**Kick-off: sealed strain wave gear reducer, size 17, 80:1**

Small robot builders keep asking our dealers for a joint reducer that they can bolt in without making their own seals or bearing housings. They fit motor, brake and encoder themselves, and run the arm's cables through the joint's centre. We plan 3,000 a year at a factory cost of 190 euros, so that dealers can list it at about 450.

**Duty**
- 22 N m rated at 2,000 rpm input (4.5 kg held level at 0.5 m), 43 N m at start and stop, and 87 N m in a rare collision
- Input up to 7,300 rpm, and no more than 0.4 N m at rated load
- Tilting moment on the output: 100 N m
- Belt pull on the input shaft: 92 N, 2.5 mm from its end
- Backlash: 20 arcsec at most

**Fit**
- At most 95 mm across, 65 mm long and 1.1 kg
- Input side: twelve M3 bolts, evenly spaced on a 74 mm circle
- Rear side: at least twelve M3 bolts on a 54 mm circle, at places 18 degrees apart
- Customers' bolts are grade 12.9, tightened to 2 N m. Their parts centre on us with 45 mm H7 bores, 10 mm deep
- The customer's pulley or coupling has a 25 mm H7 bore, reaches 6 mm over the shaft, and is held by three radial M3 screws at 120 degrees, 2.5 mm from the shaft's end
- A fixed cable tube, 16 mm outside, passes right through

**Surroundings**
Workshop dust and splashes, in any attitude. Grease must stay inside, also at full speed.

**Our shop**
We are a precision turning and gear shop. We have no hobbing machine, and our grinder follows only round faces. Fitters build each unit by hand, so it must go together in one sequence without special fixtures.

**Design reasoning**

**1. What the loads ask for**

The gear must carry 22 N m all day, 43 N m at each start and stop, and 87 N m in a collision. At 7,300 rpm in, the output turns at 7,300 / 80 = 91 rpm. The ideal input torque is 22 / 80 = 0.275 N m, so the 0.4 N m limit asks for 69% efficiency, seal drag included.

The customer's bolts carry the torque by friction. Each gives about 2.0 / (0.2 × 0.003) = 3,300 N. With a friction of 0.15, twelve on 74 mm hold 220 N m, and fourteen on 54 mm hold 187 N m. Both beat 87 N m, so I need no dowels, and two of the rear places can hold my own cover screws.

**2. A hat-shaped flexspline, with the bearing round it**

The cable tube decides the layout. A cup-shaped flexspline bolts up through its floor, inside the barrel. With a 41.7 mm barrel and a 37 mm input bearing, 2.35 mm is left at each side, too little for an M3 bolt. So the flexspline turns outward into a brim, with its bolts at 74 mm.

The output bearing lies round the barrel. Set beyond the brim, its 17 mm would stretch the unit from 56.5 to 73.5 mm, past the 65 mm limit. Its outer ring also serves as the housing. A separate housing with its own screws outside the 80 mm ring needs about 9 mm more at each side (a 2 mm wall, a 6 mm recess for the screw head and a 1 mm edge), or 98 mm, and the limit is 95.

The rear cover, circular spline and bearing inner ring form one body. The flexspline, outer ring and input cover form the other.

**3. One crossed roller bearing for the tilting moment**

Two ball bearings would need axial spread that the unit doesn't have. One row of 36 crossed rollers on a 61 mm circle takes tilt both ways. At 100 N m the worst roller sees 8 × 100,000 / (61 × 36) × √2 = 515 N. I buy the standard 47 × 80 × 17 bearing, filled and preloaded. Grinding raceways and matching rollers ourselves would not suit the 190 euro aim.

**4. Teeth that follow a leaning barrel**

A ratio of 80 with two teeth of difference gives 160 teeth on the flexspline and 162 in the circular spline. The module is 0.27.

The cam lifts the rim by 0.22 mm over the balls. The barrel hinges near its brim, so it leans: 0.22 × 23 / 18.95 = 0.27 mm at the open end, and 0.17 mm at the teeth's inner end. Flanks shaped for a parallel lift would bear at one end only. These are shaped to the lean, with arcs of R0.8, crests of R0.25, and flanks 0.001 mm tight at the open end. Between the lobes the tips still clear each other by 0.12 mm at the inner end, the tightest place.

At the pitch radius, 20 arcsec is 0.002 mm. I don't ask one part to hold that. Gears and flexible bearings are gauged and matched into sets, while the cam keeps one size.

**5. A flexspline thin enough to bend and strong enough to twist**

The barrel and diaphragm are 0.2 mm thick. At 87 N m the barrel's shear is 87,000 / (2π × 20.95² × 0.2) = 158 MPa. More wall would lower that, but raise the bending stress that comes twice in every input turn. The rim under the teeth is 0.53 mm, and the roots are full R0.25 against fatigue. The brim is 3 mm thick, to be clamped flat.

The steel is 42CrMo4 at 40 HRC. The circular spline is 42CrMo4 at 35 HRC.

**6. Cam and shaft in one piece**

A 16 mm tube in a 19 mm bore has 1.5 mm of room all round. The customer's 25 mm hub sets the outside, which leaves a wall of 3 mm. A separate cam would be a ring only 2.4 mm thick at its flats, with its own drive and its own runout. I cut the cam on the shaft, to be ground between the same centres as the journals. Our grinder makes only round faces, so the oval, 30.75 by 29.87 mm, goes out to a shop with a cam grinder.

The flexible bearing, 30.3 × 41.7 × 6.5, sits between a 33 mm shoulder and a loose collar.

Two 6805 bearings carry the shaft, 28.4 mm apart. The belt pull loads the nearer one with 92 × 43.7 / 28.4 = 142 N, little against its dynamic rating of about 4,300 N. That bearing sits in a hub which dips 5.3 mm below the cover's seat, into the flexspline, and saves that much length. A wave washer preloads both with about 90 N, against an estimated cam thrust of 50 N at start and stop.

**7. Keeping the grease in**

- **Shaft seals:** the lips run at π × 0.025 × 7,300 / 60 = 9.6 m/s, so they are fluororubber, 25 × 35 × 6.
- **Main seal:** its 59 mm lip moves at under 0.3 m/s, so nitrile is enough.
- **Static joints:** four O-rings lie inside the bolt circles, on both faces of the brim and both faces of the circular spline. Bolt holes therefore stay outside the grease.

**8. Covers that save mass**

The two covers hold about 41 cm³. In steel they would weigh 0.21 kg more than in aluminium, which is a fifth of the mass allowed. They are 7075-T6, clear anodised. Turning from bar needs no casting tools at 3,000 a year.

**9. Making the pieces**

- **Covers:** turned, then grooved and drilled. The input cover's lip, brim seat and bearing seat are turned in one chucking, because they set the runout between gear and shaft.
- **Circular spline:** turned from tempered tube and broached. Its teeth run right through, so the tool can pass.
- **Flexspline:** forged as a hat, then turned. Short ring dies cut the teeth from the open end while the wall is still thick. The barrel lies below the tooth roots, so the dies run out freely. It is then turned thin, and its tooth roots are shot-peened.
- **Shaft:** turned from tempered bar and tapped. The seal tracks are hardened, then ground with journals and bore; the cam is ground outside.
- **Collar:** turned from tube, with the parted face ground to width.
- **Bought:** all bearings, seals, O-rings, the washer and the screws.

There are no cables of our own. The customer's run in the tube.

**10. Building it on the input cover**

1. Lay the cover lip up on a plain ring, so that its screws can go in from below. Add the wave washer, O-ring and flexspline.
2. Fit the main bearing with its seal and O-ring, then four M3 × 10 screws. The lip centres both brim and ring.
3. Screw the circular spline, with its O-ring, to the inner ring with four M3 × 8 screws. Its tips overlap those of the still round flexspline by 0.05 mm at each side, so the thin rim is pinched slightly oval by hand as the spline goes on.
4. Press the flexible bearing onto the shaft, slide on the collar, and press on the ball bearings. Turn the shaft gently into the flexspline, then tighten the circular spline's screws while it turns, as the rear cover will hide them.
5. Fit the rear cover and O-ring with two M3 × 14 screws. Tighten the screws of both covers while the input turns.
6. Press in the shaft seals over a sleeve.

The shaft seals can be changed from outside. The main seal needs the rear cover and circular spline off first.

**11. Check against the brief**

| Target | Verdict |
|---|---|
| 80:1 | Met: 160 / 2 |
| 22, 43 and 87 N m | Not yet met at 43 and 87 N m, see below; 22 N m to be tested |
| 7,300 rpm | To be tested, with seal and bearing heat |
| 0.4 N m input | To be tested; needs 69% efficiency |
| 100 N m tilt | To be tested; bearing estimated good for 124 N m |
| 92 N belt pull | To be tested with the shaft seals; 142 N at the worst bearing |
| 20 arcsec backlash | To be tested; flanks drawn without play |
| 95 × 65 mm | Met: 84 × 56.5 mm |
| 1.1 kg | Met by estimate: 0.8 kg; to be weighed |
| Bolts, bores, hub | Met: twelve on 74 mm, fourteen free on 54 mm, 45 mm bosses, 6.5 mm stub |
| 16 mm tube | Met: 19 mm bore |
| Dust, splash, grease | To be tested |
| One building sequence | Met: built up on the input cover, with only a plain ring and a seal sleeve as aids |
| 190 euros | Not costed, and the cam's outside grinding and the flexspline's peening come on top; quotes for these and the bought parts are needed before release; served by the bought main bearing, one-piece cam and bar-turned covers |

The weak spot is the flexspline's tooth root. Before peening, I estimate a fatigue safety factor of 1.7 at 22 N m but only 1.2 at 43 N m. If the flexspline breaks, the motor's brake no longer holds the arm and it falls, so the roots are shot-peened, and before any unit is sold an endurance test must show the usual 1.5 at 43 N m. Peening adds cost and may distort the thin rim, so the teeth are gauged after it. At 87 N m I expect some 20,000 flexes, or 10,000 input turns in total, which suits rare collisions and nothing else. High torque will also flatten the crests slightly over the balls; the endurance test must show that the backlash stays within 20 arcsec, or the tooth form must change. In a collision the cam's thrust rises to about 50 × 87 / 43 = 101 N, passes the washer's 90 N and can shift the shaft by about 0.1 mm, or 0.4 mm at the washer's loosest fit. That stays open: the washer must become stiffer, to give more than 101 N even at its loosest fit, and its added drag must be counted against the 0.4 N m.

design.py (build123d, millimetres) builds the pieces and their assembly, and ends with product, the parts list, where each made piece names the folder of its shop programs. Its other words: bodies: what moves as one, the first standing still; joins: how the copies of a body hold; joints: a tree, each at 0 in the pose drawn; flexible: thin and springy; couples: gears, screws, belts and cables; order: each copy with the way it comes from, and how far; show: about six seconds of the product at work; bends: pressed aside as the other moves; part_of: the larger machine; yearly: how many are made in a year; spec: the ratings, loads, sizes and flows of such a product; tools: tool points with their payload.

FILE: design.py
"""Sealed hollow-shaft strain wave gear, size 17, 80:1.

It stands on the rear cover, which is bolted to the circular spline. The hollow shaft turns the wave
generator, and the flexspline with the large input cover follows at 1/80 of its speed, the other way round.
Three lip seals and four O-rings keep the grease in. Motor, brake and encoder belong to the robot.
"""

import math

from build123d import *


# ---- Ratings at 2,000 rpm in; it takes 43 N m at start and stop, and 7,300 rpm at most
RATED_NM, MOMENTARY_NM, INPUT_NM, BELT_PULL_N = 22, 87, 0.4, 92

# ---- Edges and fits
EDGE = 0.3
LEAD_IN = 0.5
ROOT_R = 0.5
HOLE_EDGE = 0.2
PILOT_PLAY = 0.03  # comes off the spigots
PRESS = 0.01  # under the three ball bearings, k5 on the journals
DRILL_POINT = 140

# ---- Bolt faces: the standard size 17 patterns, for M3 bolts
BOLT_D, BOLT_PITCH, BOLT_HOLE_D, TAP_DRILL_D = 3, 0.5, 3.5, 2.5
THREAD_DEPTH, TAP_DRILL_DEPTH = 6.5, 8
COUNTERBORE_D, COUNTERBORE_DEPTH = 6, 2
OUTER_PCD, OUTER_BOLTS = 74, 12
COVER_SCREWS, COVER_SCREW_ANGLE = 4, 45
INNER_PCD, INNER_PLACES, SPLINE_SCREWS = 54, 20, 4
INNER_ANGLES = [k * 360 / INNER_PLACES for k in range(INNER_PLACES)]
SPLINE_SCREW_ANGLES = INNER_ANGLES[:: INNER_PLACES // SPLINE_SCREWS]
INNER_BOLT_ANGLES = [a for a in INNER_ANGLES if a not in SPLINE_SCREW_ANGLES]
REAR_SCREW_ANGLES = [108, 288]
COVER_SCREW_L, REAR_SCREW_L, SPLINE_SCREW_L = 10, 14, 8

# ---- Bought bearings and seals
BEARING_BORE, BEARING_D, BEARING_W = 25, 37, 7  # 6805 ZZ
SEAT_D = BEARING_D + 0.01  # H7: both outer rings slide in their covers
BEARING_LAND, SHIELD_BORE, SHIELD_W = 28.8, 29.2, 2
BEARING_BALL_D = 3.5
SEAL_D, SEAL_W = 35, 6  # shaft seal TC 25 x 35 x 6, in an H8 bore
SEAL_POCKETS, SEAL_POCKET = 8, (1.5, 2.2, 0.5)
MAIN_SEAL_BORE, MAIN_SEAL_D, MAIN_SEAL_W = 59, 68, 5  # shaft seal TC 59 x 68 x 5, in an H8 bore
LIP_SQUEEZE, GARTER_D, GARTER_STANDOFF, LIP_SETBACK = 0.15, 1.1, 1.6, 1.6
WASHER_D, WASHER_BORE, WASHER_T, WASHER_WAVES = 36.5, 30, 0.5, 3  # for a 37 mm bearing seat
WASHER_ROOM, WASHER_FREE = 1, 2  # 90 N; with the room 0.3 off, 65 to 120 N, against the cam's 50 N of thrust at start and stop
WASHER_BITE = 0.15  # it is drawn as fitted, but this far into each seat
BIG_CORD, BIG_GROOVE_W, BIG_GROOVE_DEPTH = 1.5, 2, 1.1  # O-rings on the brim
SMALL_CORD, SMALL_GROOVE_W, SMALL_GROOVE_DEPTH = 1, 1.3, 0.75  # O-rings on the circular spline
BIG_GROOVE_BORE, REAR_GROOVE_BORE = 64, 45
ORING_STRETCH = 1  # each O-ring is this much smaller than its seat, so that it clings there; they are drawn as fitted

# ---- Covers
BOSS_D = 45
WEB_BORE, WEB_T = 33, 0.8  # shoulder between seal and bearing
REAR_D, REAR_BOSS_H, REAR_PLATE_T, REAR_LIP_H = 64, 8.5, 5.5, 2.5
COVER_D, COVER_BOSS_H, COVER_PLATE_T, COVER_LIP_H = 84, 5.5, 4, 6
HUB_D = 40.5  # carries the upper bearing inside the flexspline

# ---- Gearing: circular-arc teeth of module 0.27, 43.2 across, with gently arched flanks, rounded crests and fully rounded roots
FLEX_TEETH, RING_TEETH = 160, 162
RATIO = FLEX_TEETH / (RING_TEETH - FLEX_TEETH)
# The sprung barrel leans: it lifts 0.27 at its open end and 0.17 at the teeth's inner end, nowhere more than a module.
# The flanks are shaped to that lean, so the teeth need no relief: they touch without play at the open end,
# and under load they bear along the whole face, on about 30% of the teeth
WAVE = 0.22  # lift of the rim over the balls, at each lobe
FLANK_R, CREST_R = 0.8, 0.25  # on both gears; root, flank and crest run into each other
FLEX_FLANK_SLOPES, RING_FLANK_SLOPES = (15, 28), (6, 29)  # degrees to the tooth's middle, where the flank leaves the root and meets the crest
CREST_SLOPE = 55  # the crest's arc ends just beyond the blank
FLEX_TIP_D, RING_TIP_D = 43.6, 43.5  # the turned blanks leave a land on each crest
FLEX_ROOT_D, RING_ROOT_D = 42.75, 44.45
FLEX_ROOT_R, RING_ROOT_R = 0.25, 0.1  # the flexspline's roots are wide, against fatigue; the two set the width of the gaps, and leave the flanks 0.001 tight
TOOTH_W, TOOTH_RUNOUT = 8.5, 2
FLEX_FORM = (FLEX_TEETH, FLEX_ROOT_D, FLEX_ROOT_R, FLEX_FLANK_SLOPES, 1)
RING_FORM = (RING_TEETH, RING_ROOT_D, RING_ROOT_R, RING_FLANK_SLOPES, -1)

# ---- Circular spline
SPLINE_D, SPLINE_T = 60, 6.5
SPIGOT_D, SPIGOT_H = 47, 2.5
NOTCH_W, NOTCH_DEPTH = 6, 3.8

# ---- Flexspline, tempered to 40 HRC
FLEX_BORE, FLEX_WALL, FLEX_END_GAP = 41.7, 0.2, 0.5
MOUTH_D, MOUTH_H = 42.1, 0.7  # leads the flexible bearing in, whose chamfered face is 41.55 across the lobes
BRIM_BORE, BRIM_T, BRIM_BLEND_R, KNEE_R = 62, 3, 0.8, 1

# ---- Crossed roller bearing: the standard 47 x 80 x 17 output bearing of size 17 hat-type gears, bought filled and preloaded
RING_D, RING_H, RING_STEP, RING_EDGE = 80, 16, 1, 0.6
RING_BORE, INNER_D, INNER_BORE, INNER_H = 61.5, 60.5, 44.2, 16.5
TRACK_H, RECESS_H = 6.2, 3  # seal track and spigot recess of the inner ring
ROLLER_PCD, ROLLER_H = 61, 10.3
ROLLERS, ROLLER_D, ROLLER_L = 36, 4, 3.8
ROLLER_PLAY = 0.01
VEE = (ROLLER_D + ROLLER_PLAY) / math.sqrt(2)  # from a roller's centre to the apex of each groove
RELIEF_W, RELIEF_DEPTH = 1, 0.3  # lets the grinding wheel run out
SPACER_D, SPACER_H, SPACER_WEB, SPACER_SEAT_R = 3.2, 1.8, 1.28, 2.1  # the whole row has under 0.6 of play, so no spacer can leave its seats
PLUG_D, PLUG_SINK, PLUG_ANGLE = 6, 0.2, 105  # loading hole at the back
PLUG_PLAY = 0.02  # filled with sealant
PIN_D, PIN_L, PIN_HOLE_DEPTH = 2, 10, 11

# ---- Wave generator and input shaft
FLEX_BEARING_BORE, FLEX_BEARING_W = 30.3, 6.5
FLEX_INNER_T, FLEX_OUTER_T, BALL_GROOVE_DEPTH = 1.25, 0.95, 0.25
BALLS, BALL_D, BALL_GROOVE_R = 23, 4, 2.05
BALL_PCD = FLEX_BEARING_BORE + 2 * (FLEX_INNER_T - BALL_GROOVE_DEPTH) + BALL_D
CAGE_T, CAGE_BACK, CAGE_REACH, CAGE_POCKET_D = 1.6, 3, 1.1, 4.15
SHAFT_L, SHAFT_BORE = 56.5, 19
SHAFT_D = BEARING_BORE - 0.02  # 25 h7 for the user's pulley or coupling
JOURNAL_D = BEARING_BORE + PRESS
CAM_D = FLEX_BEARING_BORE + PRESS  # the oval's mean; bearings and gears are gauged and matched into sets, which sets the mesh
CAM_BLANK_D = CAM_D + 2 * WAVE + 0.1  # the round that the oval is ground from
CAM_END_D, CAM_END_W = 29.5, 1  # a lead-in at one end of the cam, and a relief for the grinding wheel at the other
SHOULDER_D, SHOULDER_T = 33, 1.5  # backs the flexible bearing
ABUTMENT_D, ABUTMENT_H = 28, 0.5
UNDERCUT_D, UNDERCUT_W = 24.6, 1.6  # lets the grinding wheel run out
COLLAR_D, COLLAR_T = 33, 1.5
STUB_HOLES, STUB_HOLE_ANGLE, STUB_HOLE_SETBACK = 3, 48, 2.5

# ---- Heights in the assembly
Z_SPLINE = REAR_BOSS_H + REAR_PLATE_T
Z_INNER = Z_SPLINE + SPLINE_T
Z_RING = Z_INNER + RING_STEP
Z_ROLLERS = Z_RING + ROLLER_H
Z_BRIM = Z_RING + RING_H
Z_COVER = Z_BRIM + BRIM_T
Z_FACE = Z_COVER + COVER_PLATE_T
Z_BOSS = Z_FACE + COVER_BOSS_H
Z_FLEX = Z_SPLINE + FLEX_END_GAP
Z_REAR_BEARING = SEAL_W + WEB_T
Z_COLLAR = Z_REAR_BEARING + BEARING_W
Z_CAM = Z_COLLAR + COLLAR_T
Z_SHOULDER = Z_CAM + FLEX_BEARING_W
Z_BALLS = Z_CAM + FLEX_BEARING_W / 2
Z_WASHER = Z_BOSS - SEAL_W - WEB_T - WASHER_ROOM
Z_TOP_BEARING = Z_WASHER - BEARING_W
BARREL_H = Z_BRIM - Z_FLEX
HUB_H = Z_COVER - Z_TOP_BEARING
COVER_H = Z_BOSS - Z_COVER
SEAT_Z = Z_WASHER + WASHER_ROOM - Z_COVER


def vee_groove(land_d, z, way):
    """Corners of a raceway, from below to above; way is 1 in the outer ring and -1 in the inner."""
    mouth = VEE - abs(land_d - ROLLER_PCD) / 2
    throat_d = ROLLER_PCD + way * (2 * VEE - RELIEF_W)
    floor_d = ROLLER_PCD + way * 2 * (VEE + RELIEF_DEPTH)
    flank = [(land_d, mouth), (throat_d, RELIEF_W / 2), (floor_d, RELIEF_W / 2)]
    return [(d, z - h) for d, h in flank] + [(d, z + h) for d, h in reversed(flank)]


# ---- Half sections of the turned pieces: (diameter, height), and how that corner is broken
REAR_COVER_SECTION = [
    (SEAL_D, 0, chamfer, LEAD_IN),
    (BOSS_D, 0, chamfer, EDGE),
    (BOSS_D, REAR_BOSS_H),
    (REAR_D, REAR_BOSS_H, chamfer, EDGE),
    (REAR_D, Z_SPLINE + REAR_LIP_H, chamfer, EDGE),
    (SPLINE_D, Z_SPLINE + REAR_LIP_H, chamfer, EDGE),
    (SPLINE_D, Z_SPLINE),
    (SEAT_D, Z_SPLINE, chamfer, LEAD_IN),
    (SEAT_D, Z_REAR_BEARING),
    (WEB_BORE, Z_REAR_BEARING),
    (WEB_BORE, SEAL_W),
    (SEAL_D, SEAL_W),
]
INPUT_COVER_SECTION = [
    (SEAT_D, -HUB_H, chamfer, LEAD_IN),
    (HUB_D, -HUB_H, chamfer, EDGE),
    (HUB_D, 0),
    (RING_D, 0),
    (RING_D, -COVER_LIP_H, chamfer, EDGE),
    (COVER_D, -COVER_LIP_H, chamfer, LEAD_IN),
    (COVER_D, COVER_PLATE_T, chamfer, LEAD_IN),
    (BOSS_D, COVER_PLATE_T),
    (BOSS_D, COVER_H, chamfer, EDGE),
    (SEAL_D, COVER_H, chamfer, LEAD_IN),
    (SEAL_D, COVER_H - SEAL_W),
    (WEB_BORE, COVER_H - SEAL_W),
    (WEB_BORE, SEAT_Z),
    (SEAT_D, SEAT_Z),
]
SPLINE_SECTION = [
    (RING_TIP_D, 0, chamfer, EDGE),
    (SPLINE_D - PILOT_PLAY, 0, chamfer, EDGE),
    (SPLINE_D - PILOT_PLAY, SPLINE_T, chamfer, EDGE),
    (SPIGOT_D - PILOT_PLAY, SPLINE_T),
    (SPIGOT_D - PILOT_PLAY, SPLINE_T + SPIGOT_H, chamfer, EDGE),
    (RING_TIP_D, SPLINE_T + SPIGOT_H, chamfer, EDGE),
]
FLEXSPLINE_SECTION = [
    (FLEX_BORE, MOUTH_H),
    (MOUTH_D, 0),
    (FLEX_TIP_D, 0, chamfer, EDGE),
    (FLEX_TIP_D, TOOTH_W),
    (FLEX_BORE + 2 * FLEX_WALL, TOOTH_W + TOOTH_RUNOUT),
    (FLEX_BORE + 2 * FLEX_WALL, BARREL_H, fillet, KNEE_R),
    (RING_D - PILOT_PLAY, BARREL_H, chamfer, EDGE),
    (RING_D - PILOT_PLAY, BARREL_H + BRIM_T, chamfer, EDGE),
    (BRIM_BORE, BARREL_H + BRIM_T, chamfer, EDGE),
    (BRIM_BORE, BARREL_H + FLEX_WALL, fillet, BRIM_BLEND_R),
    (FLEX_BORE, BARREL_H + FLEX_WALL, fillet, KNEE_R + FLEX_WALL),
]
INNER_RING_SECTION = [
    (SPIGOT_D + 2 * SMALL_GROOVE_W, 0),
    (MAIN_SEAL_BORE, 0, chamfer, EDGE),
    (MAIN_SEAL_BORE, TRACK_H),
    (INNER_D, TRACK_H + (INNER_D - MAIN_SEAL_BORE) / 2),
    *vee_groove(INNER_D, RING_STEP + ROLLER_H, -1),
    (INNER_D, INNER_H, chamfer, EDGE),
    (INNER_BORE, INNER_H, chamfer, LEAD_IN),
    (INNER_BORE, RECESS_H, chamfer, EDGE),
    (SPIGOT_D, RECESS_H),
    (SPIGOT_D, SMALL_GROOVE_DEPTH, chamfer, EDGE),
    (SPIGOT_D + 2 * SMALL_GROOVE_W, SMALL_GROOVE_DEPTH),
]
OUTER_RING_SECTION = [
    (MAIN_SEAL_D, 0, chamfer, LEAD_IN),
    (RING_D - PILOT_PLAY, 0, chamfer, RING_EDGE),
    (RING_D - PILOT_PLAY, RING_H, chamfer, EDGE),
    (RING_BORE, RING_H, chamfer, EDGE),
    *reversed(vee_groove(RING_BORE, ROLLER_H, 1)),
    (RING_BORE, MAIN_SEAL_W, chamfer, EDGE),
    (MAIN_SEAL_D, MAIN_SEAL_W, fillet, ROOT_R),
]
SHAFT_SECTION = [
    (SHAFT_BORE, 0, chamfer, EDGE),
    (SHAFT_D, 0, chamfer, LEAD_IN),
    (SHAFT_D, SEAL_W),
    (JOURNAL_D, Z_REAR_BEARING),
    (JOURNAL_D, Z_CAM, fillet, ROOT_R),
    (CAM_END_D, Z_CAM),
    (CAM_BLANK_D, Z_CAM + CAM_END_W),
    (CAM_BLANK_D, Z_SHOULDER - CAM_END_W),
    (CAM_END_D, Z_SHOULDER - CAM_END_W),
    (CAM_END_D, Z_SHOULDER),
    (SHOULDER_D, Z_SHOULDER),
    (SHOULDER_D, Z_SHOULDER + SHOULDER_T, chamfer, EDGE),
    (ABUTMENT_D, Z_SHOULDER + SHOULDER_T, fillet, ROOT_R),
    (ABUTMENT_D, Z_TOP_BEARING),
    (UNDERCUT_D, Z_TOP_BEARING, fillet, ROOT_R),
    (UNDERCUT_D, Z_TOP_BEARING + UNDERCUT_W / 2),
    (JOURNAL_D, Z_TOP_BEARING + UNDERCUT_W),
    (JOURNAL_D, Z_WASHER),
    (SHAFT_D, Z_BOSS - SEAL_W),
    (SHAFT_D, SHAFT_L, chamfer, LEAD_IN),
    (SHAFT_BORE, SHAFT_L, chamfer, EDGE),
]
COLLAR_SECTION = [
    (JOURNAL_D + PILOT_PLAY, 0),
    (ABUTMENT_D, 0),
    (ABUTMENT_D, ABUTMENT_H),
    (COLLAR_D, ABUTMENT_H),
    (COLLAR_D, COLLAR_T),
    (JOURNAL_D + PILOT_PLAY, COLLAR_T, chamfer, LEAD_IN),
]


def half_section(corners):
    """The sketch of a turned piece, right of its axis."""
    with BuildSketch(Plane.XZ) as sketch:
        with BuildLine():
            Polyline(*[(d / 2, z) for d, z, *_ in corners], close=True)
        make_face()
        for d, z, *edge in corners:
            if edge:
                break_edge, size = edge
                break_edge(sketch.vertices().sort_by_distance((d / 2, z, 0))[0], size)
    return sketch.sketch


def polar(radius, angle):
    return radius * math.cos(math.radians(angle)), radius * math.sin(math.radians(angle))


def circle_of(count, first=0):
    return [first + k * 360 / count for k in range(count)]


def on_face(pcd, angles, z, up=True):
    """Places on a bolt circle, looking out of the face at height z."""
    return [Location((*polar(pcd / 2, a), z), (0 if up else 180, 0, 0)) for a in angles]


def on_rim(d, angle, z):
    """A place on a round face, looking outward."""
    return Plane((*polar(d / 2, angle), z), z_dir=(*polar(1, angle), 0))


def annulus(bore, width, z):
    with BuildSketch(Plane.XY.offset(z)) as sketch:
        Circle(bore / 2 + width)
        Circle(bore / 2, mode=Mode.SUBTRACT)
    return sketch.sketch


def blind_hole(d, depth, drill_d, drill_depth):
    """A tapped or reamed hole that runs down from its origin and ends in the drill's point."""
    point = drill_d / 2 / math.tan(math.radians(DRILL_POINT / 2))
    with BuildPart() as hole:
        revolve(half_section([(0, 0), (0, -drill_depth - point), (drill_d, -drill_depth), (drill_d, -depth), (d, -depth), (d, 0)]), Axis.Z)
    return hole.part


def tooth_edges(teeth, root_d, root_r, flank_slopes, way):
    """One pitch, from the tip of a tooth on +X: land, crest, flank, root, flank and crest. way is 1 for outer teeth and -1 for inner."""
    pitch = 360 / teeth
    normals = [Vector(way * math.sin(a), math.cos(a)) for a in map(math.radians, (*flank_slopes, CREST_SLOPE))]
    foot = Vector(polar(root_d / 2 + way * root_r, pitch / 2)) - normals[0] * root_r
    side = [foot]
    for radius, first, last in zip((FLANK_R, CREST_R), normals, normals[1:]):
        centre = side[-1] - first * radius
        side += [centre + (first + last).normalized() * radius, centre + last * radius]
    tip = side[-1]
    points = [*reversed(side), polar(root_d / 2, pitch / 2), *(Vector(p.X, -p.Y).rotate(Axis.Z, pitch) for p in side)]
    return [Edge.make_line((tip.X, -tip.Y), tip), *(Edge.make_three_point_arc(*points[k : k + 3]) for k in range(0, len(points) - 1, 2))]


def tooth_angles(form):
    """An outer gear has a tooth on +X, and an inner gear a gap."""
    teeth, *_, way = form
    return circle_of(teeth, 0 if way > 0 else 180 / teeth)


def toothed_outline(form):
    """The outline of an outer gear, or the opening of an inner one."""
    edges = tooth_edges(*form)
    return Face(Wire([edge.rotate(Axis.Z, a) for a in tooth_angles(form) for edge in edges]))


def oval(d):
    """Half axes of a ring of diameter d on the cam; the lobes lie on X."""
    return d / 2 + WAVE, d / 2 - WAVE


def ball_centres():
    a, b = oval(BALL_PCD)
    return [(polar(a, t)[0], polar(b, t)[1], 0) for t in circle_of(BALLS)]


# ---- Made pieces
def make_rear_cover():
    with BuildPart() as cover:
        revolve(half_section(REAR_COVER_SECTION), Axis.Z)
        with Locations(*on_face(INNER_PCD, [a for a in INNER_BOLT_ANGLES if a not in REAR_SCREW_ANGLES], REAR_BOSS_H, up=False)):
            CounterSinkHole(BOLT_HOLE_D / 2, BOLT_HOLE_D / 2 + HOLE_EDGE, REAR_PLATE_T, 90)
        with Locations(*on_face(INNER_PCD, REAR_SCREW_ANGLES, REAR_BOSS_H, up=False)):
            CounterBoreHole(BOLT_HOLE_D / 2, COUNTERBORE_D / 2, COUNTERBORE_DEPTH, REAR_PLATE_T)
            CounterSinkHole(BOLT_HOLE_D / 2, COUNTERBORE_D / 2 + HOLE_EDGE, COUNTERBORE_DEPTH, 90)
        # O-ring groove
        extrude(annulus(REAR_GROOVE_BORE, SMALL_GROOVE_W, Z_SPLINE), -SMALL_GROOVE_DEPTH, mode=Mode.SUBTRACT)
    return cover.part


def make_input_cover():
    """Its lip centres both the flexspline's brim and the main bearing."""
    with BuildPart() as cover:
        revolve(half_section(INPUT_COVER_SECTION), Axis.Z)
        with Locations(*on_face(OUTER_PCD, circle_of(OUTER_BOLTS), COVER_PLATE_T)):
            CounterSinkHole(BOLT_HOLE_D / 2, BOLT_HOLE_D / 2 + HOLE_EDGE, COVER_PLATE_T, 90)
        with Locations(*on_face(OUTER_PCD, circle_of(COVER_SCREWS, COVER_SCREW_ANGLE), COVER_PLATE_T)):
            CounterBoreHole(BOLT_HOLE_D / 2, COUNTERBORE_D / 2, COUNTERBORE_DEPTH, COVER_PLATE_T)
            CounterSinkHole(BOLT_HOLE_D / 2, COUNTERBORE_D / 2 + HOLE_EDGE, COUNTERBORE_DEPTH, 90)
        # O-ring groove
        extrude(annulus(BIG_GROOVE_BORE, BIG_GROOVE_W, 0), BIG_GROOVE_DEPTH, mode=Mode.SUBTRACT)
    return cover.part


def make_circular_spline():
    with BuildPart() as spline:
        revolve(half_section(SPLINE_SECTION), Axis.Z)
        # Open pockets for the heads of the four holding screws
        with BuildSketch():
            with PolarLocations((INNER_PCD + NOTCH_W) / 2, SPLINE_SCREWS):
                SlotCenterToCenter(NOTCH_W, NOTCH_W)
        extrude(amount=NOTCH_DEPTH, mode=Mode.SUBTRACT)
        with Locations(*on_face(INNER_PCD, SPLINE_SCREW_ANGLES, SPLINE_T)):
            Hole(BOLT_HOLE_D / 2, SPLINE_T)
        with Locations(*on_face(INNER_PCD, INNER_BOLT_ANGLES, 0, up=False)):
            CounterSinkHole(BOLT_HOLE_D / 2, BOLT_HOLE_D / 2 + HOLE_EDGE, SPLINE_T, 90)
        # Internal teeth
        extrude(toothed_outline(RING_FORM), SPLINE_T + SPIGOT_H, dir=(0, 0, 1), mode=Mode.SUBTRACT)
    return spline.part


def make_flexspline():
    # In the product the cam springs the rim out by WAVE at each lobe, into mesh, and in by as much between them;
    # it is drawn round, as it is made
    with BuildPart() as spline:
        revolve(half_section(FLEXSPLINE_SECTION), Axis.Z)
        with Locations(*on_face(OUTER_PCD, circle_of(OUTER_BOLTS) + circle_of(COVER_SCREWS, COVER_SCREW_ANGLE), BARREL_H + BRIM_T)):
            Hole(BOLT_HOLE_D / 2, BRIM_T)
        # Tooth gaps, which run out in the taper to the barrel
        with BuildSketch():
            Circle(SPIGOT_D / 2)
            add(toothed_outline(FLEX_FORM), mode=Mode.SUBTRACT)
        extrude(amount=TOOTH_W + TOOTH_RUNOUT, mode=Mode.SUBTRACT)
    return spline.part


def make_input_shaft():
    with BuildPart() as shaft:
        revolve(half_section(SHAFT_SECTION), Axis.Z)
        # Oval cam
        with BuildSketch(Plane.XY.offset(Z_CAM)):
            Circle(SHOULDER_D)
            Ellipse(*oval(CAM_D), mode=Mode.SUBTRACT)
        extrude(amount=FLEX_BEARING_W - CAM_END_W, mode=Mode.SUBTRACT)
        # Radial M3 threads for the user's pulley or coupling
        with Locations(*[on_rim(SHAFT_D, a, SHAFT_L - STUB_HOLE_SETBACK) for a in circle_of(STUB_HOLES, STUB_HOLE_ANGLE)]):
            CounterSinkHole(BOLT_D / 2, BOLT_D / 2 + HOLE_EDGE, SHAFT_D / 4, 90)
    return shaft.part


def make_retaining_collar():
    with BuildPart() as collar:
        revolve(half_section(COLLAR_SECTION), Axis.Z)
    return collar.part


# ---- Bought parts
def make_inner_ring():
    thread = blind_hole(BOLT_D, THREAD_DEPTH, TAP_DRILL_D, TAP_DRILL_DEPTH)
    with BuildPart() as ring:
        revolve(half_section(INNER_RING_SECTION), Axis.Z)
        with Locations(*on_face(INNER_PCD, INNER_ANGLES, 0, up=False)):
            add(thread, mode=Mode.SUBTRACT)
    return ring.part


def make_outer_ring():
    """The threads for the cover screws lie on X and Y."""
    thread = blind_hole(BOLT_D, THREAD_DEPTH, TAP_DRILL_D, TAP_DRILL_DEPTH)
    pin_hole = blind_hole(PIN_D, PIN_HOLE_DEPTH, PIN_D - 0.2, PIN_HOLE_DEPTH + 1)
    plug_angle = PLUG_ANGLE - COVER_SCREW_ANGLE
    with BuildPart() as ring:
        revolve(half_section(OUTER_RING_SECTION), Axis.Z)
        with Locations(*on_face(OUTER_PCD, circle_of(OUTER_BOLTS, -COVER_SCREW_ANGLE), 0, up=False)):
            CounterSinkHole(BOLT_HOLE_D / 2, BOLT_HOLE_D / 2 + HOLE_EDGE, RING_H, 90)
        with Locations(*on_face(OUTER_PCD, circle_of(COVER_SCREWS), RING_H)):
            add(thread, mode=Mode.SUBTRACT)
        # Loading hole for the rollers, and the hole for its plug's pin
        with Locations(on_rim(RING_D, plug_angle, ROLLER_H)):
            CounterSinkHole(PLUG_D / 2, PLUG_D / 2 + EDGE, (RING_D - ROLLER_PCD) / 2 + 1, 90)
        with Locations(*on_face(OUTER_PCD, [plug_angle], RING_H)):
            add(pin_hole, mode=Mode.SUBTRACT)
        # O-ring groove
        extrude(annulus(BIG_GROOVE_BORE, BIG_GROOVE_W, RING_H), -BIG_GROOVE_DEPTH, mode=Mode.SUBTRACT)
    return ring.part


def make_loading_plug():
    """It is pinned in before the outer ring is ground, so the raceway runs on across it without a step. It lies on +X of the ring's axis."""
    with BuildPart() as plug:
        with BuildSketch(Plane.YZ):
            with Locations((0, ROLLER_H)):
                Circle((PLUG_D - PLUG_PLAY) / 2)
        extrude(amount=RING_D / 2 - PLUG_SINK)
        chamfer(plug.faces().sort_by(Axis.X)[-1].edges(), EDGE)
        revolve(half_section(OUTER_RING_SECTION), Axis.Z, mode=Mode.INTERSECT)
        with Locations((OUTER_PCD / 2, 0, ROLLER_H)):
            Hole(PIN_D / 2)
    return plug.part


def make_roller_spacer():
    """Its two seats cross at right angles, as the rollers do."""
    with BuildPart() as spacer:
        Cylinder(SPACER_D / 2, SPACER_H)
        with Locations((0, 0, SPACER_WEB / 2 + SPACER_SEAT_R)):
            Cylinder(SPACER_SEAT_R, 2 * SPACER_D, rotation=(0, 90, 0), mode=Mode.SUBTRACT)
        with Locations((0, 0, -SPACER_WEB / 2 - SPACER_SEAT_R)):
            Cylinder(SPACER_SEAT_R, 2 * SPACER_D, rotation=(90, 0, 0), mode=Mode.SUBTRACT)
    return spacer.part


def make_flex_outer_ring():
    # It rides in the flexspline and flexes with it; it is drawn round too, so the balls at the lobes reach into it by WAVE
    with BuildPart() as ring:
        with BuildSketch():
            Circle(FLEX_BORE / 2)
            Circle(FLEX_BORE / 2 - FLEX_OUTER_T, mode=Mode.SUBTRACT)
        extrude(amount=FLEX_BEARING_W / 2, both=True)
        chamfer(ring.edges().filter_by(GeomType.CIRCLE).group_by(SortBy.RADIUS)[-1], EDGE)
        Torus(BALL_PCD / 2 + BALL_D / 2 - BALL_GROOVE_R, BALL_GROOVE_R, mode=Mode.SUBTRACT)
    return ring.part


def make_flex_inner_ring():
    """Oval for good, as the cam holds it."""
    a, b = oval(BALL_PCD - BALL_D + 2 * BALL_GROOVE_R)
    with BuildPart() as ring:
        with BuildSketch():
            Ellipse(*oval(FLEX_BEARING_BORE + 2 * FLEX_INNER_T))
            Ellipse(*oval(FLEX_BEARING_BORE), mode=Mode.SUBTRACT)
        extrude(amount=FLEX_BEARING_W / 2, both=True)
        chamfer(ring.edges().filter_by(GeomType.ELLIPSE).sort_by(SortBy.LENGTH)[:2], EDGE)
        for side in (0, 180):
            with BuildLine() as track:
                EllipticalCenterArc((0, 0), a, b, start_angle=0, arc_size=180, rotation=side)
            with BuildSketch(Plane.XZ):
                with Locations(polar(a, side)):
                    Circle(BALL_GROOVE_R)
            sweep(path=track.line, mode=Mode.SUBTRACT)
    return ring.part


def make_ball_cage():
    with BuildPart() as cage:
        with BuildSketch(Plane.XY.offset(-CAGE_REACH)):
            Ellipse(*oval(BALL_PCD + CAGE_T))
            Ellipse(*oval(BALL_PCD - CAGE_T), mode=Mode.SUBTRACT)
        extrude(amount=CAGE_REACH + CAGE_BACK)
        for centre, angle in zip(ball_centres(), circle_of(BALLS)):
            with Locations(Plane(centre, z_dir=(*polar(1, angle), 0))):
                Cylinder(CAGE_POCKET_D / 2, 2 * CAGE_T, mode=Mode.SUBTRACT)
    return cage.part


def make_ball():
    with BuildPart() as ball:
        Sphere(BALL_D / 2)
    return ball.part


def make_roller():
    with BuildPart() as roller:
        Cylinder(ROLLER_D / 2, ROLLER_L)
        chamfer(roller.edges().filter_by(GeomType.CIRCLE), HOLE_EDGE)
    return roller.part


def make_bearing_inner():
    with BuildPart() as ring:
        revolve(half_section([(BEARING_BORE, 0, chamfer, EDGE), (BEARING_LAND, 0), (BEARING_LAND, BEARING_W), (BEARING_BORE, BEARING_W, chamfer, EDGE)]), Axis.Z)
        with Locations((0, 0, BEARING_W / 2)):
            Torus((BEARING_BORE + BEARING_D) / 4, BEARING_BALL_D / 2 + 0.05, mode=Mode.SUBTRACT)
    return ring.part


def make_bearing_outer():
    # Ring, balls and both sunk shields as one solid
    with BuildPart() as ring:
        revolve(half_section([(SHIELD_BORE, 0), (BEARING_D, 0, chamfer, EDGE), (BEARING_D, BEARING_W, chamfer, EDGE), (SHIELD_BORE, BEARING_W)]), Axis.Z)
        extrude(annulus(SHIELD_BORE, SHIELD_W, 0), EDGE, mode=Mode.SUBTRACT)
        extrude(annulus(SHIELD_BORE, SHIELD_W, BEARING_W), -EDGE, mode=Mode.SUBTRACT)
        with Locations((0, 0, BEARING_W / 2)):
            Torus((BEARING_BORE + BEARING_D) / 4, BEARING_BALL_D / 2)
    return ring.part


def make_lip_seal(bore, outside, width, pockets=0):
    """Its closed face lies on z = 0. The dust lip stands next to it, and the sprung main lip further in."""
    lip = width - LIP_SETBACK
    with BuildPart() as seal:
        revolve(half_section([
            (bore + 3.8, 0), (bore + 4.4, 0), (bore + 4.6, 0.15), (outside - 2.2, 0.15), (outside - 2, 0),
            (outside + 0.1, 0, chamfer, EDGE), (outside + 0.1, width, chamfer, EDGE), (outside - 1.8, width),
            (outside - 2.2, 1.7, fillet, EDGE), (bore + 2.8, 1.7, fillet, EDGE), (bore + 2.8, lip - 0.8),
            (bore + 3.4, lip + 1), (bore + 1.2, lip + 1), (bore - 2 * LIP_SQUEEZE, lip), (bore + 1.4, lip - 1.2),
            (bore + 1.4, 1.6), (bore, 0.8), (bore, 0.4), (bore + 0.8, 0.4), (bore + 2.6, 1, fillet, EDGE),
        ]), Axis.Z)
        with Locations((0, 0, lip)):
            Torus(bore / 2 + GARTER_STANDOFF, GARTER_D / 2, mode=Mode.SUBTRACT)
        if pockets:
            with PolarLocations((bore + outside) / 4 + 0.6, pockets, 15):
                Box(*SEAL_POCKET, align=(Align.CENTER, Align.CENTER, Align.MIN), mode=Mode.SUBTRACT)
    return seal.part


def make_garter_spring(bore, width):
    with BuildPart() as spring:
        with Locations((0, 0, width - LIP_SETBACK)):
            Torus(bore / 2 + GARTER_STANDOFF, GARTER_D / 2)
    return spring.part


def make_o_ring(bore, cord):
    with BuildPart() as ring:
        Torus((bore + cord) / 2, cord / 2)
    return ring.part


def make_wave_washer():
    """Its middle plane is z = 0."""
    rise = (WASHER_ROOM - WASHER_T) / 2 + WASHER_BITE
    with BuildPart() as washer:
        with BuildLine() as rims:
            for d in (WASHER_BORE, WASHER_D):
                Spline(*[(*polar(d / 2, a), rise * math.cos(math.radians(WASHER_WAVES * a)) - WASHER_T / 2) for a in circle_of(12 * WASHER_WAVES)], periodic=True)
        extrude(Face.make_surface_from_curves(*rims.edges()), WASHER_T, dir=(0, 0, 1))
    return washer.part


def make_screw(length, button=True):
    """M3, with the button head of ISO 7380 or the cap head of ISO 4762."""
    head_d, head_h, key, socket = (5.7, 1.65, 2, 1.1) if button else (5.5, 3, 2.5, 1.65)
    with BuildPart() as screw:
        with BuildSketch(Plane.XZ):
            with BuildLine():
                Polyline((0, head_h), (0, -length), (BOLT_D / 2 - 0.35, -length), (BOLT_D / 2, 0.35 - length), (BOLT_D / 2, 0), (head_d / 2, 0), (head_d / 2, EDGE))
                if button:
                    RadiusArc((head_d / 2, EDGE), (1.3, head_h), -3.2)
                    Line((1.3, head_h), (0, head_h))
                else:
                    Polyline((head_d / 2, EDGE), (head_d / 2, head_h - EDGE), (head_d / 2 - EDGE, head_h), (0, head_h))
            make_face()
        revolve(axis=Axis.Z)
        with BuildSketch(Plane.XY.offset(head_h)):
            RegularPolygon(key / 2, 6, major_radius=False)
        extrude(amount=-socket, mode=Mode.SUBTRACT)
    return screw.part


def make_plug_pin():
    with BuildPart() as pin:
        Cylinder(PIN_D / 2, PIN_L, align=(Align.CENTER, Align.CENTER, Align.MIN))
        chamfer(pin.edges().filter_by(GeomType.CIRCLE), HOLE_EDGE)
    return pin.part

# ---- Places of the rollers and spacers, counted from the loading hole
ROLLER_STEP = 360 / ROLLERS
ROLLER_TILTS = [45 if k % 2 else -45 for k in range(ROLLERS)]
ROLLER_PLACES = [Rot(Z=PLUG_ANGLE + k * ROLLER_STEP) * Pos(ROLLER_PCD / 2, 0, Z_ROLLERS) * Rot(Y=tilt) for k, tilt in enumerate(ROLLER_TILTS)]
# A spacer settles on the shortest line between the axes of its two rollers, a little inside their circle and leaning
HALF_STEP = math.radians(ROLLER_STEP / 2)
SPACER_R = ROLLER_PCD / 2 * math.cos(HALF_STEP) / (1 + math.sin(HALF_STEP) ** 2)
SPACER_PLACES = [
    Rot(Z=PLUG_ANGLE + (k + 0.5) * ROLLER_STEP) * Pos(SPACER_R, 0, Z_ROLLERS) * Rot(X=math.copysign(ROLLER_STEP / 2, tilt)) * Rot(Y=tilt) * Rot(X=-90)
    for k, tilt in enumerate(ROLLER_TILTS)
]

if __name__ == "__main__":
    roller, spacer, ball = make_roller(), make_roller_spacer(), make_ball()
    bearing_inner, bearing_outer = make_bearing_inner(), make_bearing_outer()
    shaft_seal, garter = make_lip_seal(BEARING_BORE, SEAL_D, SEAL_W, SEAL_POCKETS), make_garter_spring(BEARING_BORE, SEAL_W)
    cover_screw, rear_screw, spline_screw = make_screw(COVER_SCREW_L), make_screw(REAR_SCREW_L), make_screw(SPLINE_SCREW_L, button=False)
    bearing_places = [Pos(Z=Z_REAR_BEARING), Pos(Z=Z_TOP_BEARING)]
    seal_places = [Location(), Pos(Z=Z_BOSS) * Rot(X=180)]
    assembly = Compound(children=[
        Location() * make_rear_cover(),  # Rear cover-1
        Pos(Z=Z_SPLINE) * make_circular_spline(),  # Circular spline-1
        Pos(Z=Z_INNER) * make_inner_ring(),  # Inner ring-1
        Pos(Z=Z_RING) * Rot(Z=COVER_SCREW_ANGLE) * make_outer_ring(),  # Outer ring-1
        Pos(Z=Z_FLEX) * make_flexspline(),  # Flexspline-1
        Pos(Z=Z_COVER) * make_input_cover(),  # Input cover-1
        Location() * make_input_shaft(),  # Input shaft-1
        Pos(Z=Z_COLLAR) * make_retaining_collar(),  # Retaining collar-1
        Pos(Z=Z_RING) * Rot(Z=PLUG_ANGLE) * make_loading_plug(),  # Loading plug-1
        Pos(*polar(OUTER_PCD / 2, PLUG_ANGLE), Z_BRIM - PIN_L - LEAD_IN) * make_plug_pin(),  # Plug pin-1
        *[place * roller for place in ROLLER_PLACES],  # Roller
        *[place * spacer for place in SPACER_PLACES],  # Roller spacer
        Pos(Z=Z_BALLS) * make_flex_inner_ring(),  # Flexible bearing inner ring-1
        Pos(Z=Z_BALLS) * make_flex_outer_ring(),  # Flexible bearing outer ring-1
        Pos(Z=Z_BALLS) * make_ball_cage(),  # Flexible bearing cage-1
        *[Pos(Z=Z_BALLS) * Pos(centre) * ball for centre in ball_centres()],  # Flexible bearing ball
        *[place * bearing_inner for place in bearing_places],  # Input bearing inner ring
        *[place * bearing_outer for place in bearing_places],  # Input bearing outer ring
        Pos(Z=Z_WASHER + WASHER_ROOM / 2) * make_wave_washer(),  # Wave washer-1
        *[place * shaft_seal for place in seal_places],  # Shaft seal
        *[place * garter for place in seal_places],  # Shaft seal spring
        Pos(Z=Z_RING) * make_lip_seal(MAIN_SEAL_BORE, MAIN_SEAL_D, MAIN_SEAL_W),  # Main seal-1
        Pos(Z=Z_RING) * make_garter_spring(MAIN_SEAL_BORE, MAIN_SEAL_W),  # Main seal spring-1
        Pos(Z=Z_SPLINE - SMALL_GROOVE_DEPTH / 2) * make_o_ring(REAR_GROOVE_BORE, SMALL_CORD),  # Rear cover O-ring-1
        Pos(Z=Z_INNER + SMALL_GROOVE_DEPTH / 2) * make_o_ring(SPIGOT_D, SMALL_CORD),  # Spigot O-ring-1
        Pos(Z=Z_BRIM - BIG_GROOVE_DEPTH / 2) * make_o_ring(BIG_GROOVE_BORE, BIG_CORD),  # Brim O-ring-1
        Pos(Z=Z_COVER + BIG_GROOVE_DEPTH / 2) * make_o_ring(BIG_GROOVE_BORE, BIG_CORD),  # Input cover O-ring-1
        *[place * cover_screw for place in on_face(OUTER_PCD, circle_of(COVER_SCREWS, COVER_SCREW_ANGLE), Z_FACE - COUNTERBORE_DEPTH)],  # Input cover screw
        *[place * rear_screw for place in on_face(INNER_PCD, REAR_SCREW_ANGLES, REAR_BOSS_H + COUNTERBORE_DEPTH, up=False)],  # Rear cover screw
        *[place * spline_screw for place in on_face(INNER_PCD, SPLINE_SCREW_ANGLES, Z_SPLINE + NOTCH_DEPTH, up=False)],  # Spline screw
    ])


def copies(name, count):
    return [f"{name}-{k + 1}" for k in range(count)]


def tapped(pcd, angles, start, end):
    return [{"male": False, "d": BOLT_D, "pitch": BOLT_PITCH, "from": [*polar(pcd / 2, a), start], "to": [*polar(pcd / 2, a), end]} for a in angles]


UP, DOWN = [0, 0, 1], [0, 0, -1]
MAIN_BEARING = "crossed roller bearing SHF-17, 47 x 80 x 17"
MAIN_BEARING_PARTS = ["Inner ring-1", "Outer ring-1", "Loading plug-1", "Plug pin-1", *copies("Roller", ROLLERS), *copies("Roller spacer", ROLLERS)]
FLEX_BEARING = "flexible ball bearing 30.3 x 41.7 x 6.5"
FLEX_BEARING_PARTS = ["Flexible bearing inner ring-1", "Flexible bearing outer ring-1", "Flexible bearing cage-1", *copies("Flexible bearing ball", BALLS)]
SHAFT_SEAL, MAIN_SEAL = "shaft seal TC 25 x 35 x 6 FKM", "shaft seal TC 59 x 68 x 5 NBR"

product = {
    "name": "Sealed hollow-shaft strain wave gear, size 17, 80:1",
    "yearly": 3000,
    "part_of": "robot joint",
    "pieces": {
        "Rear cover": {"folder": "rear_cover", "material": "aluminium 7075-T6", "finish": "aluminium"},
        "Input cover": {"folder": "input_cover", "material": "aluminium 7075-T6", "finish": "aluminium"},
        "Circular spline": {"folder": "circular_spline", "material": "alloy steel 42CrMo4", "finish": "blackened steel"},
        "Flexspline": {"folder": "flexspline", "material": "alloy steel 42CrMo4", "finish": "steel"},
        "Input shaft": {"folder": "input_shaft", "material": "alloy steel 42CrMo4", "finish": "steel"},
        "Retaining collar": {"folder": "retaining_collar", "material": "steel C45", "finish": "steel"},
        "Inner ring": {"bought": MAIN_BEARING, "material": "bearing steel 100Cr6", "finish": "steel", "threads": tapped(INNER_PCD, INNER_ANGLES, 0, THREAD_DEPTH)},
        "Outer ring": {"bought": MAIN_BEARING, "material": "bearing steel 100Cr6", "finish": "steel", "threads": tapped(OUTER_PCD, circle_of(COVER_SCREWS), RING_H, RING_H - THREAD_DEPTH)},
        "Loading plug": {"bought": MAIN_BEARING, "material": "bearing steel 100Cr6", "finish": "steel"},
        "Plug pin": {"bought": MAIN_BEARING, "material": "steel C45", "finish": "steel"},
        "Roller": {"bought": MAIN_BEARING, "material": "bearing steel 100Cr6", "finish": "steel"},
        "Roller spacer": {"bought": MAIN_BEARING, "material": "PA6", "finish": "white plastic"},
        "Flexible bearing inner ring": {"bought": FLEX_BEARING, "material": "bearing steel 100Cr6", "finish": "steel"},
        "Flexible bearing outer ring": {"bought": FLEX_BEARING, "material": "bearing steel 100Cr6", "finish": "steel", "flexible": True},
        "Flexible bearing ball": {"bought": FLEX_BEARING, "material": "bearing steel 100Cr6", "finish": "chrome"},
        "Flexible bearing cage": {"bought": FLEX_BEARING, "material": "PA6", "finish": "#d8c48a plastic"},
        "Input bearing inner ring": {"bought": "BEARING 6805", "grams": 8},
        "Input bearing outer ring": {"bought": "BEARING 6805", "grams": 14},
        "Wave washer": {"bought": f"wave spring washer {WASHER_BORE} x {WASHER_D} x {WASHER_T}, {WASHER_WAVES} waves, free height {WASHER_FREE}", "material": "spring steel", "finish": "blackened steel", "flexible": True},
        "Shaft seal": {"bought": SHAFT_SEAL, "material": "rubber FKM", "finish": "#64443a rubber", "grams": 5},
        "Shaft seal spring": {"bought": SHAFT_SEAL, "material": "spring steel", "finish": "steel", "grams": 0.3},
        "Main seal": {"bought": MAIN_SEAL, "material": "rubber NBR", "finish": "black rubber", "grams": 9},
        "Main seal spring": {"bought": MAIN_SEAL, "material": "spring steel", "finish": "steel", "grams": 0.7},
        "Rear cover O-ring": {"bought": f"ORING {REAR_GROOVE_BORE - ORING_STRETCH}x{SMALL_CORD}"},
        "Spigot O-ring": {"bought": f"ORING {SPIGOT_D - ORING_STRETCH}x{SMALL_CORD}"},
        "Brim O-ring": {"bought": f"ORING {BIG_GROOVE_BORE - ORING_STRETCH}x{BIG_CORD}"},
        "Input cover O-ring": {"bought": f"ORING {BIG_GROOVE_BORE - ORING_STRETCH}x{BIG_CORD}"},
        # All ten screws are set with threadlocker. They hold the unit together; the user's M3 bolts, grade 12.9, carry the torque
        "Input cover screw": {"bought": f"ISO7380 M3x{COVER_SCREW_L}", "finish": "blackened steel"},
        "Rear cover screw": {"bought": f"ISO7380 M3x{REAR_SCREW_L}", "finish": "blackened steel"},
        "Spline screw": {"bought": f"ISO4762 M3x{SPLINE_SCREW_L}", "finish": "blackened steel"},
    },
    "bodies": {
        "circular spline group": ["Rear cover-1", "Circular spline-1", "Inner ring-1"],
        "wave generator": ["Input shaft-1", "Retaining collar-1", *[c for c in FLEX_BEARING_PARTS if "outer" not in c], *copies("Input bearing inner ring", 2)],
        "flexspline group": [
            "Outer ring-1", "Loading plug-1", "Plug pin-1", "Main seal-1", "Main seal spring-1", "Brim O-ring-1", "Flexspline-1", "Flexible bearing outer ring-1",
            "Input cover O-ring-1", "Input cover-1", *copies("Input cover screw", COVER_SCREWS),
            "Input bearing outer ring-2", "Wave washer-1", "Shaft seal-2", "Shaft seal spring-2",
        ],
    },
    "joins": [
        ["Main seal-1", "Outer ring-1", "press"],
        ["Shaft seal-1", "Rear cover-1", "press"],
        ["Shaft seal-2", "Input cover-1", "press"],
        ["Flexible bearing inner ring-1", "Input shaft-1", "press"],
        ["Input bearing inner ring-1", "Input shaft-1", "press"],
        ["Input bearing inner ring-2", "Input shaft-1", "press"],
    ],
    "joints": [
        {"name": "input", "type": "hinge", "on": "circular spline group", "moves": "wave generator", "at": [0, 0, Z_BALLS], "axis": UP},
        {"name": "output", "type": "hinge", "on": "circular spline group", "moves": "flexspline group", "at": [0, 0, Z_ROLLERS], "axis": UP},
    ],
    # The cam drives the flexspline through the flexible bearing, and the teeth that mesh are those of the two splines
    "couples": [{"follows": "output", "drive": "input", "ratio": -1 / RATIO, "between": ["Flexspline-1", "Input shaft-1"]}],
    "bends": [["Flexible bearing outer ring-1", ball] for ball in copies("Flexible bearing ball", BALLS)],
    # The unit is built on its input cover, which lies lip up on a ring: the wave washer stays in its seat,
    # and the brim is centred and screwed down before the wave generator is pushed into the flexspline.
    # The cam is turned gently as it goes in, and the screws get their full torque while the input runs, so that the gears centre themselves;
    # the shaft seals go on over a sleeve. These moves, and some 15 g of lithium grease on teeth and bearings, are left out
    "order": [
        {"put": ["Input cover-1"]},
        {"put": ["Wave washer-1"], "from": DOWN, "travel": 14},
        {"put": ["Input cover O-ring-1"], "from": DOWN, "travel": 10},
        {"put": ["Flexspline-1"], "from": DOWN, "travel": 10},
        {"group": "main bearing", "steps": [
            {"put": MAIN_BEARING_PARTS},
            {"put": ["Main seal-1", "Main seal spring-1"], "from": DOWN, "travel": 10},
            {"put": ["Brim O-ring-1"], "from": UP, "travel": 6},
        ]},
        {"put": ["@main bearing"], "from": DOWN, "travel": 28},
        {"put": copies("Input cover screw", COVER_SCREWS), "from": UP, "travel": 14},
        {"group": "circular spline", "steps": [{"put": ["Circular spline-1"]}, {"put": ["Spigot O-ring-1"], "from": UP, "travel": 6}]},
        {"put": ["@circular spline"], "from": DOWN, "travel": 12},
        {"put": copies("Spline screw", SPLINE_SCREWS), "from": DOWN, "travel": 14},
        {"group": "wave generator", "steps": [
            {"put": ["Input shaft-1"]},
            {"put": FLEX_BEARING_PARTS, "from": DOWN, "travel": 26},
            {"put": ["Retaining collar-1"], "from": DOWN, "travel": 20},
            {"put": ["Input bearing inner ring-1", "Input bearing outer ring-1"], "from": DOWN, "travel": 18},
            {"put": ["Input bearing inner ring-2", "Input bearing outer ring-2"], "from": UP, "travel": 26},
        ]},
        {"put": ["@wave generator"], "from": DOWN, "travel": 48},
        {"group": "rear cover", "steps": [{"put": ["Rear cover-1"]}, {"put": ["Rear cover O-ring-1"], "from": UP, "travel": 6}]},
        {"put": ["@rear cover"], "from": DOWN, "travel": 20},
        {"put": copies("Rear cover screw", len(REAR_SCREW_ANGLES)), "from": DOWN, "travel": 20},
        {"put": ["Shaft seal-1", "Shaft seal spring-1"], "from": DOWN, "travel": 10},
        {"put": ["Shaft seal-2", "Shaft seal spring-2"], "from": UP, "travel": 16},
    ],
    "show": [{"move": {"input": 360}, "seconds": 1.5}, {"move": {"input": 180 * RATIO}, "seconds": 4.5, "steady": True}],
    "tools": [{"on": "Input cover-1", "at": [0, 0, Z_FACE], "payload_kg": 4.5}],
    "spec": {
        "size": [COVER_D, COVER_D, SHAFT_L],
        "grams": 1000,
        "mates": [["Input cover-1", f"PCD {OUTER_PCD}"], ["Inner ring-1", f"PCD {INNER_PCD}"]],
        "loads": [{"joint": "output", "newton_metres": MOMENTARY_NM}, {"on": "Input shaft-1", "newtons": BELT_PULL_N, "way": [1, 0, 0], "at": [0, 0, SHAFT_L - STUB_HOLE_SETBACK]}],
        "work": [{"drive": "input", "by": "motor", "out": "output", "travel": 360 / RATIO, "newtons": RATED_NM * 1000, "rated": INPUT_NM * 1000}],
    },
}
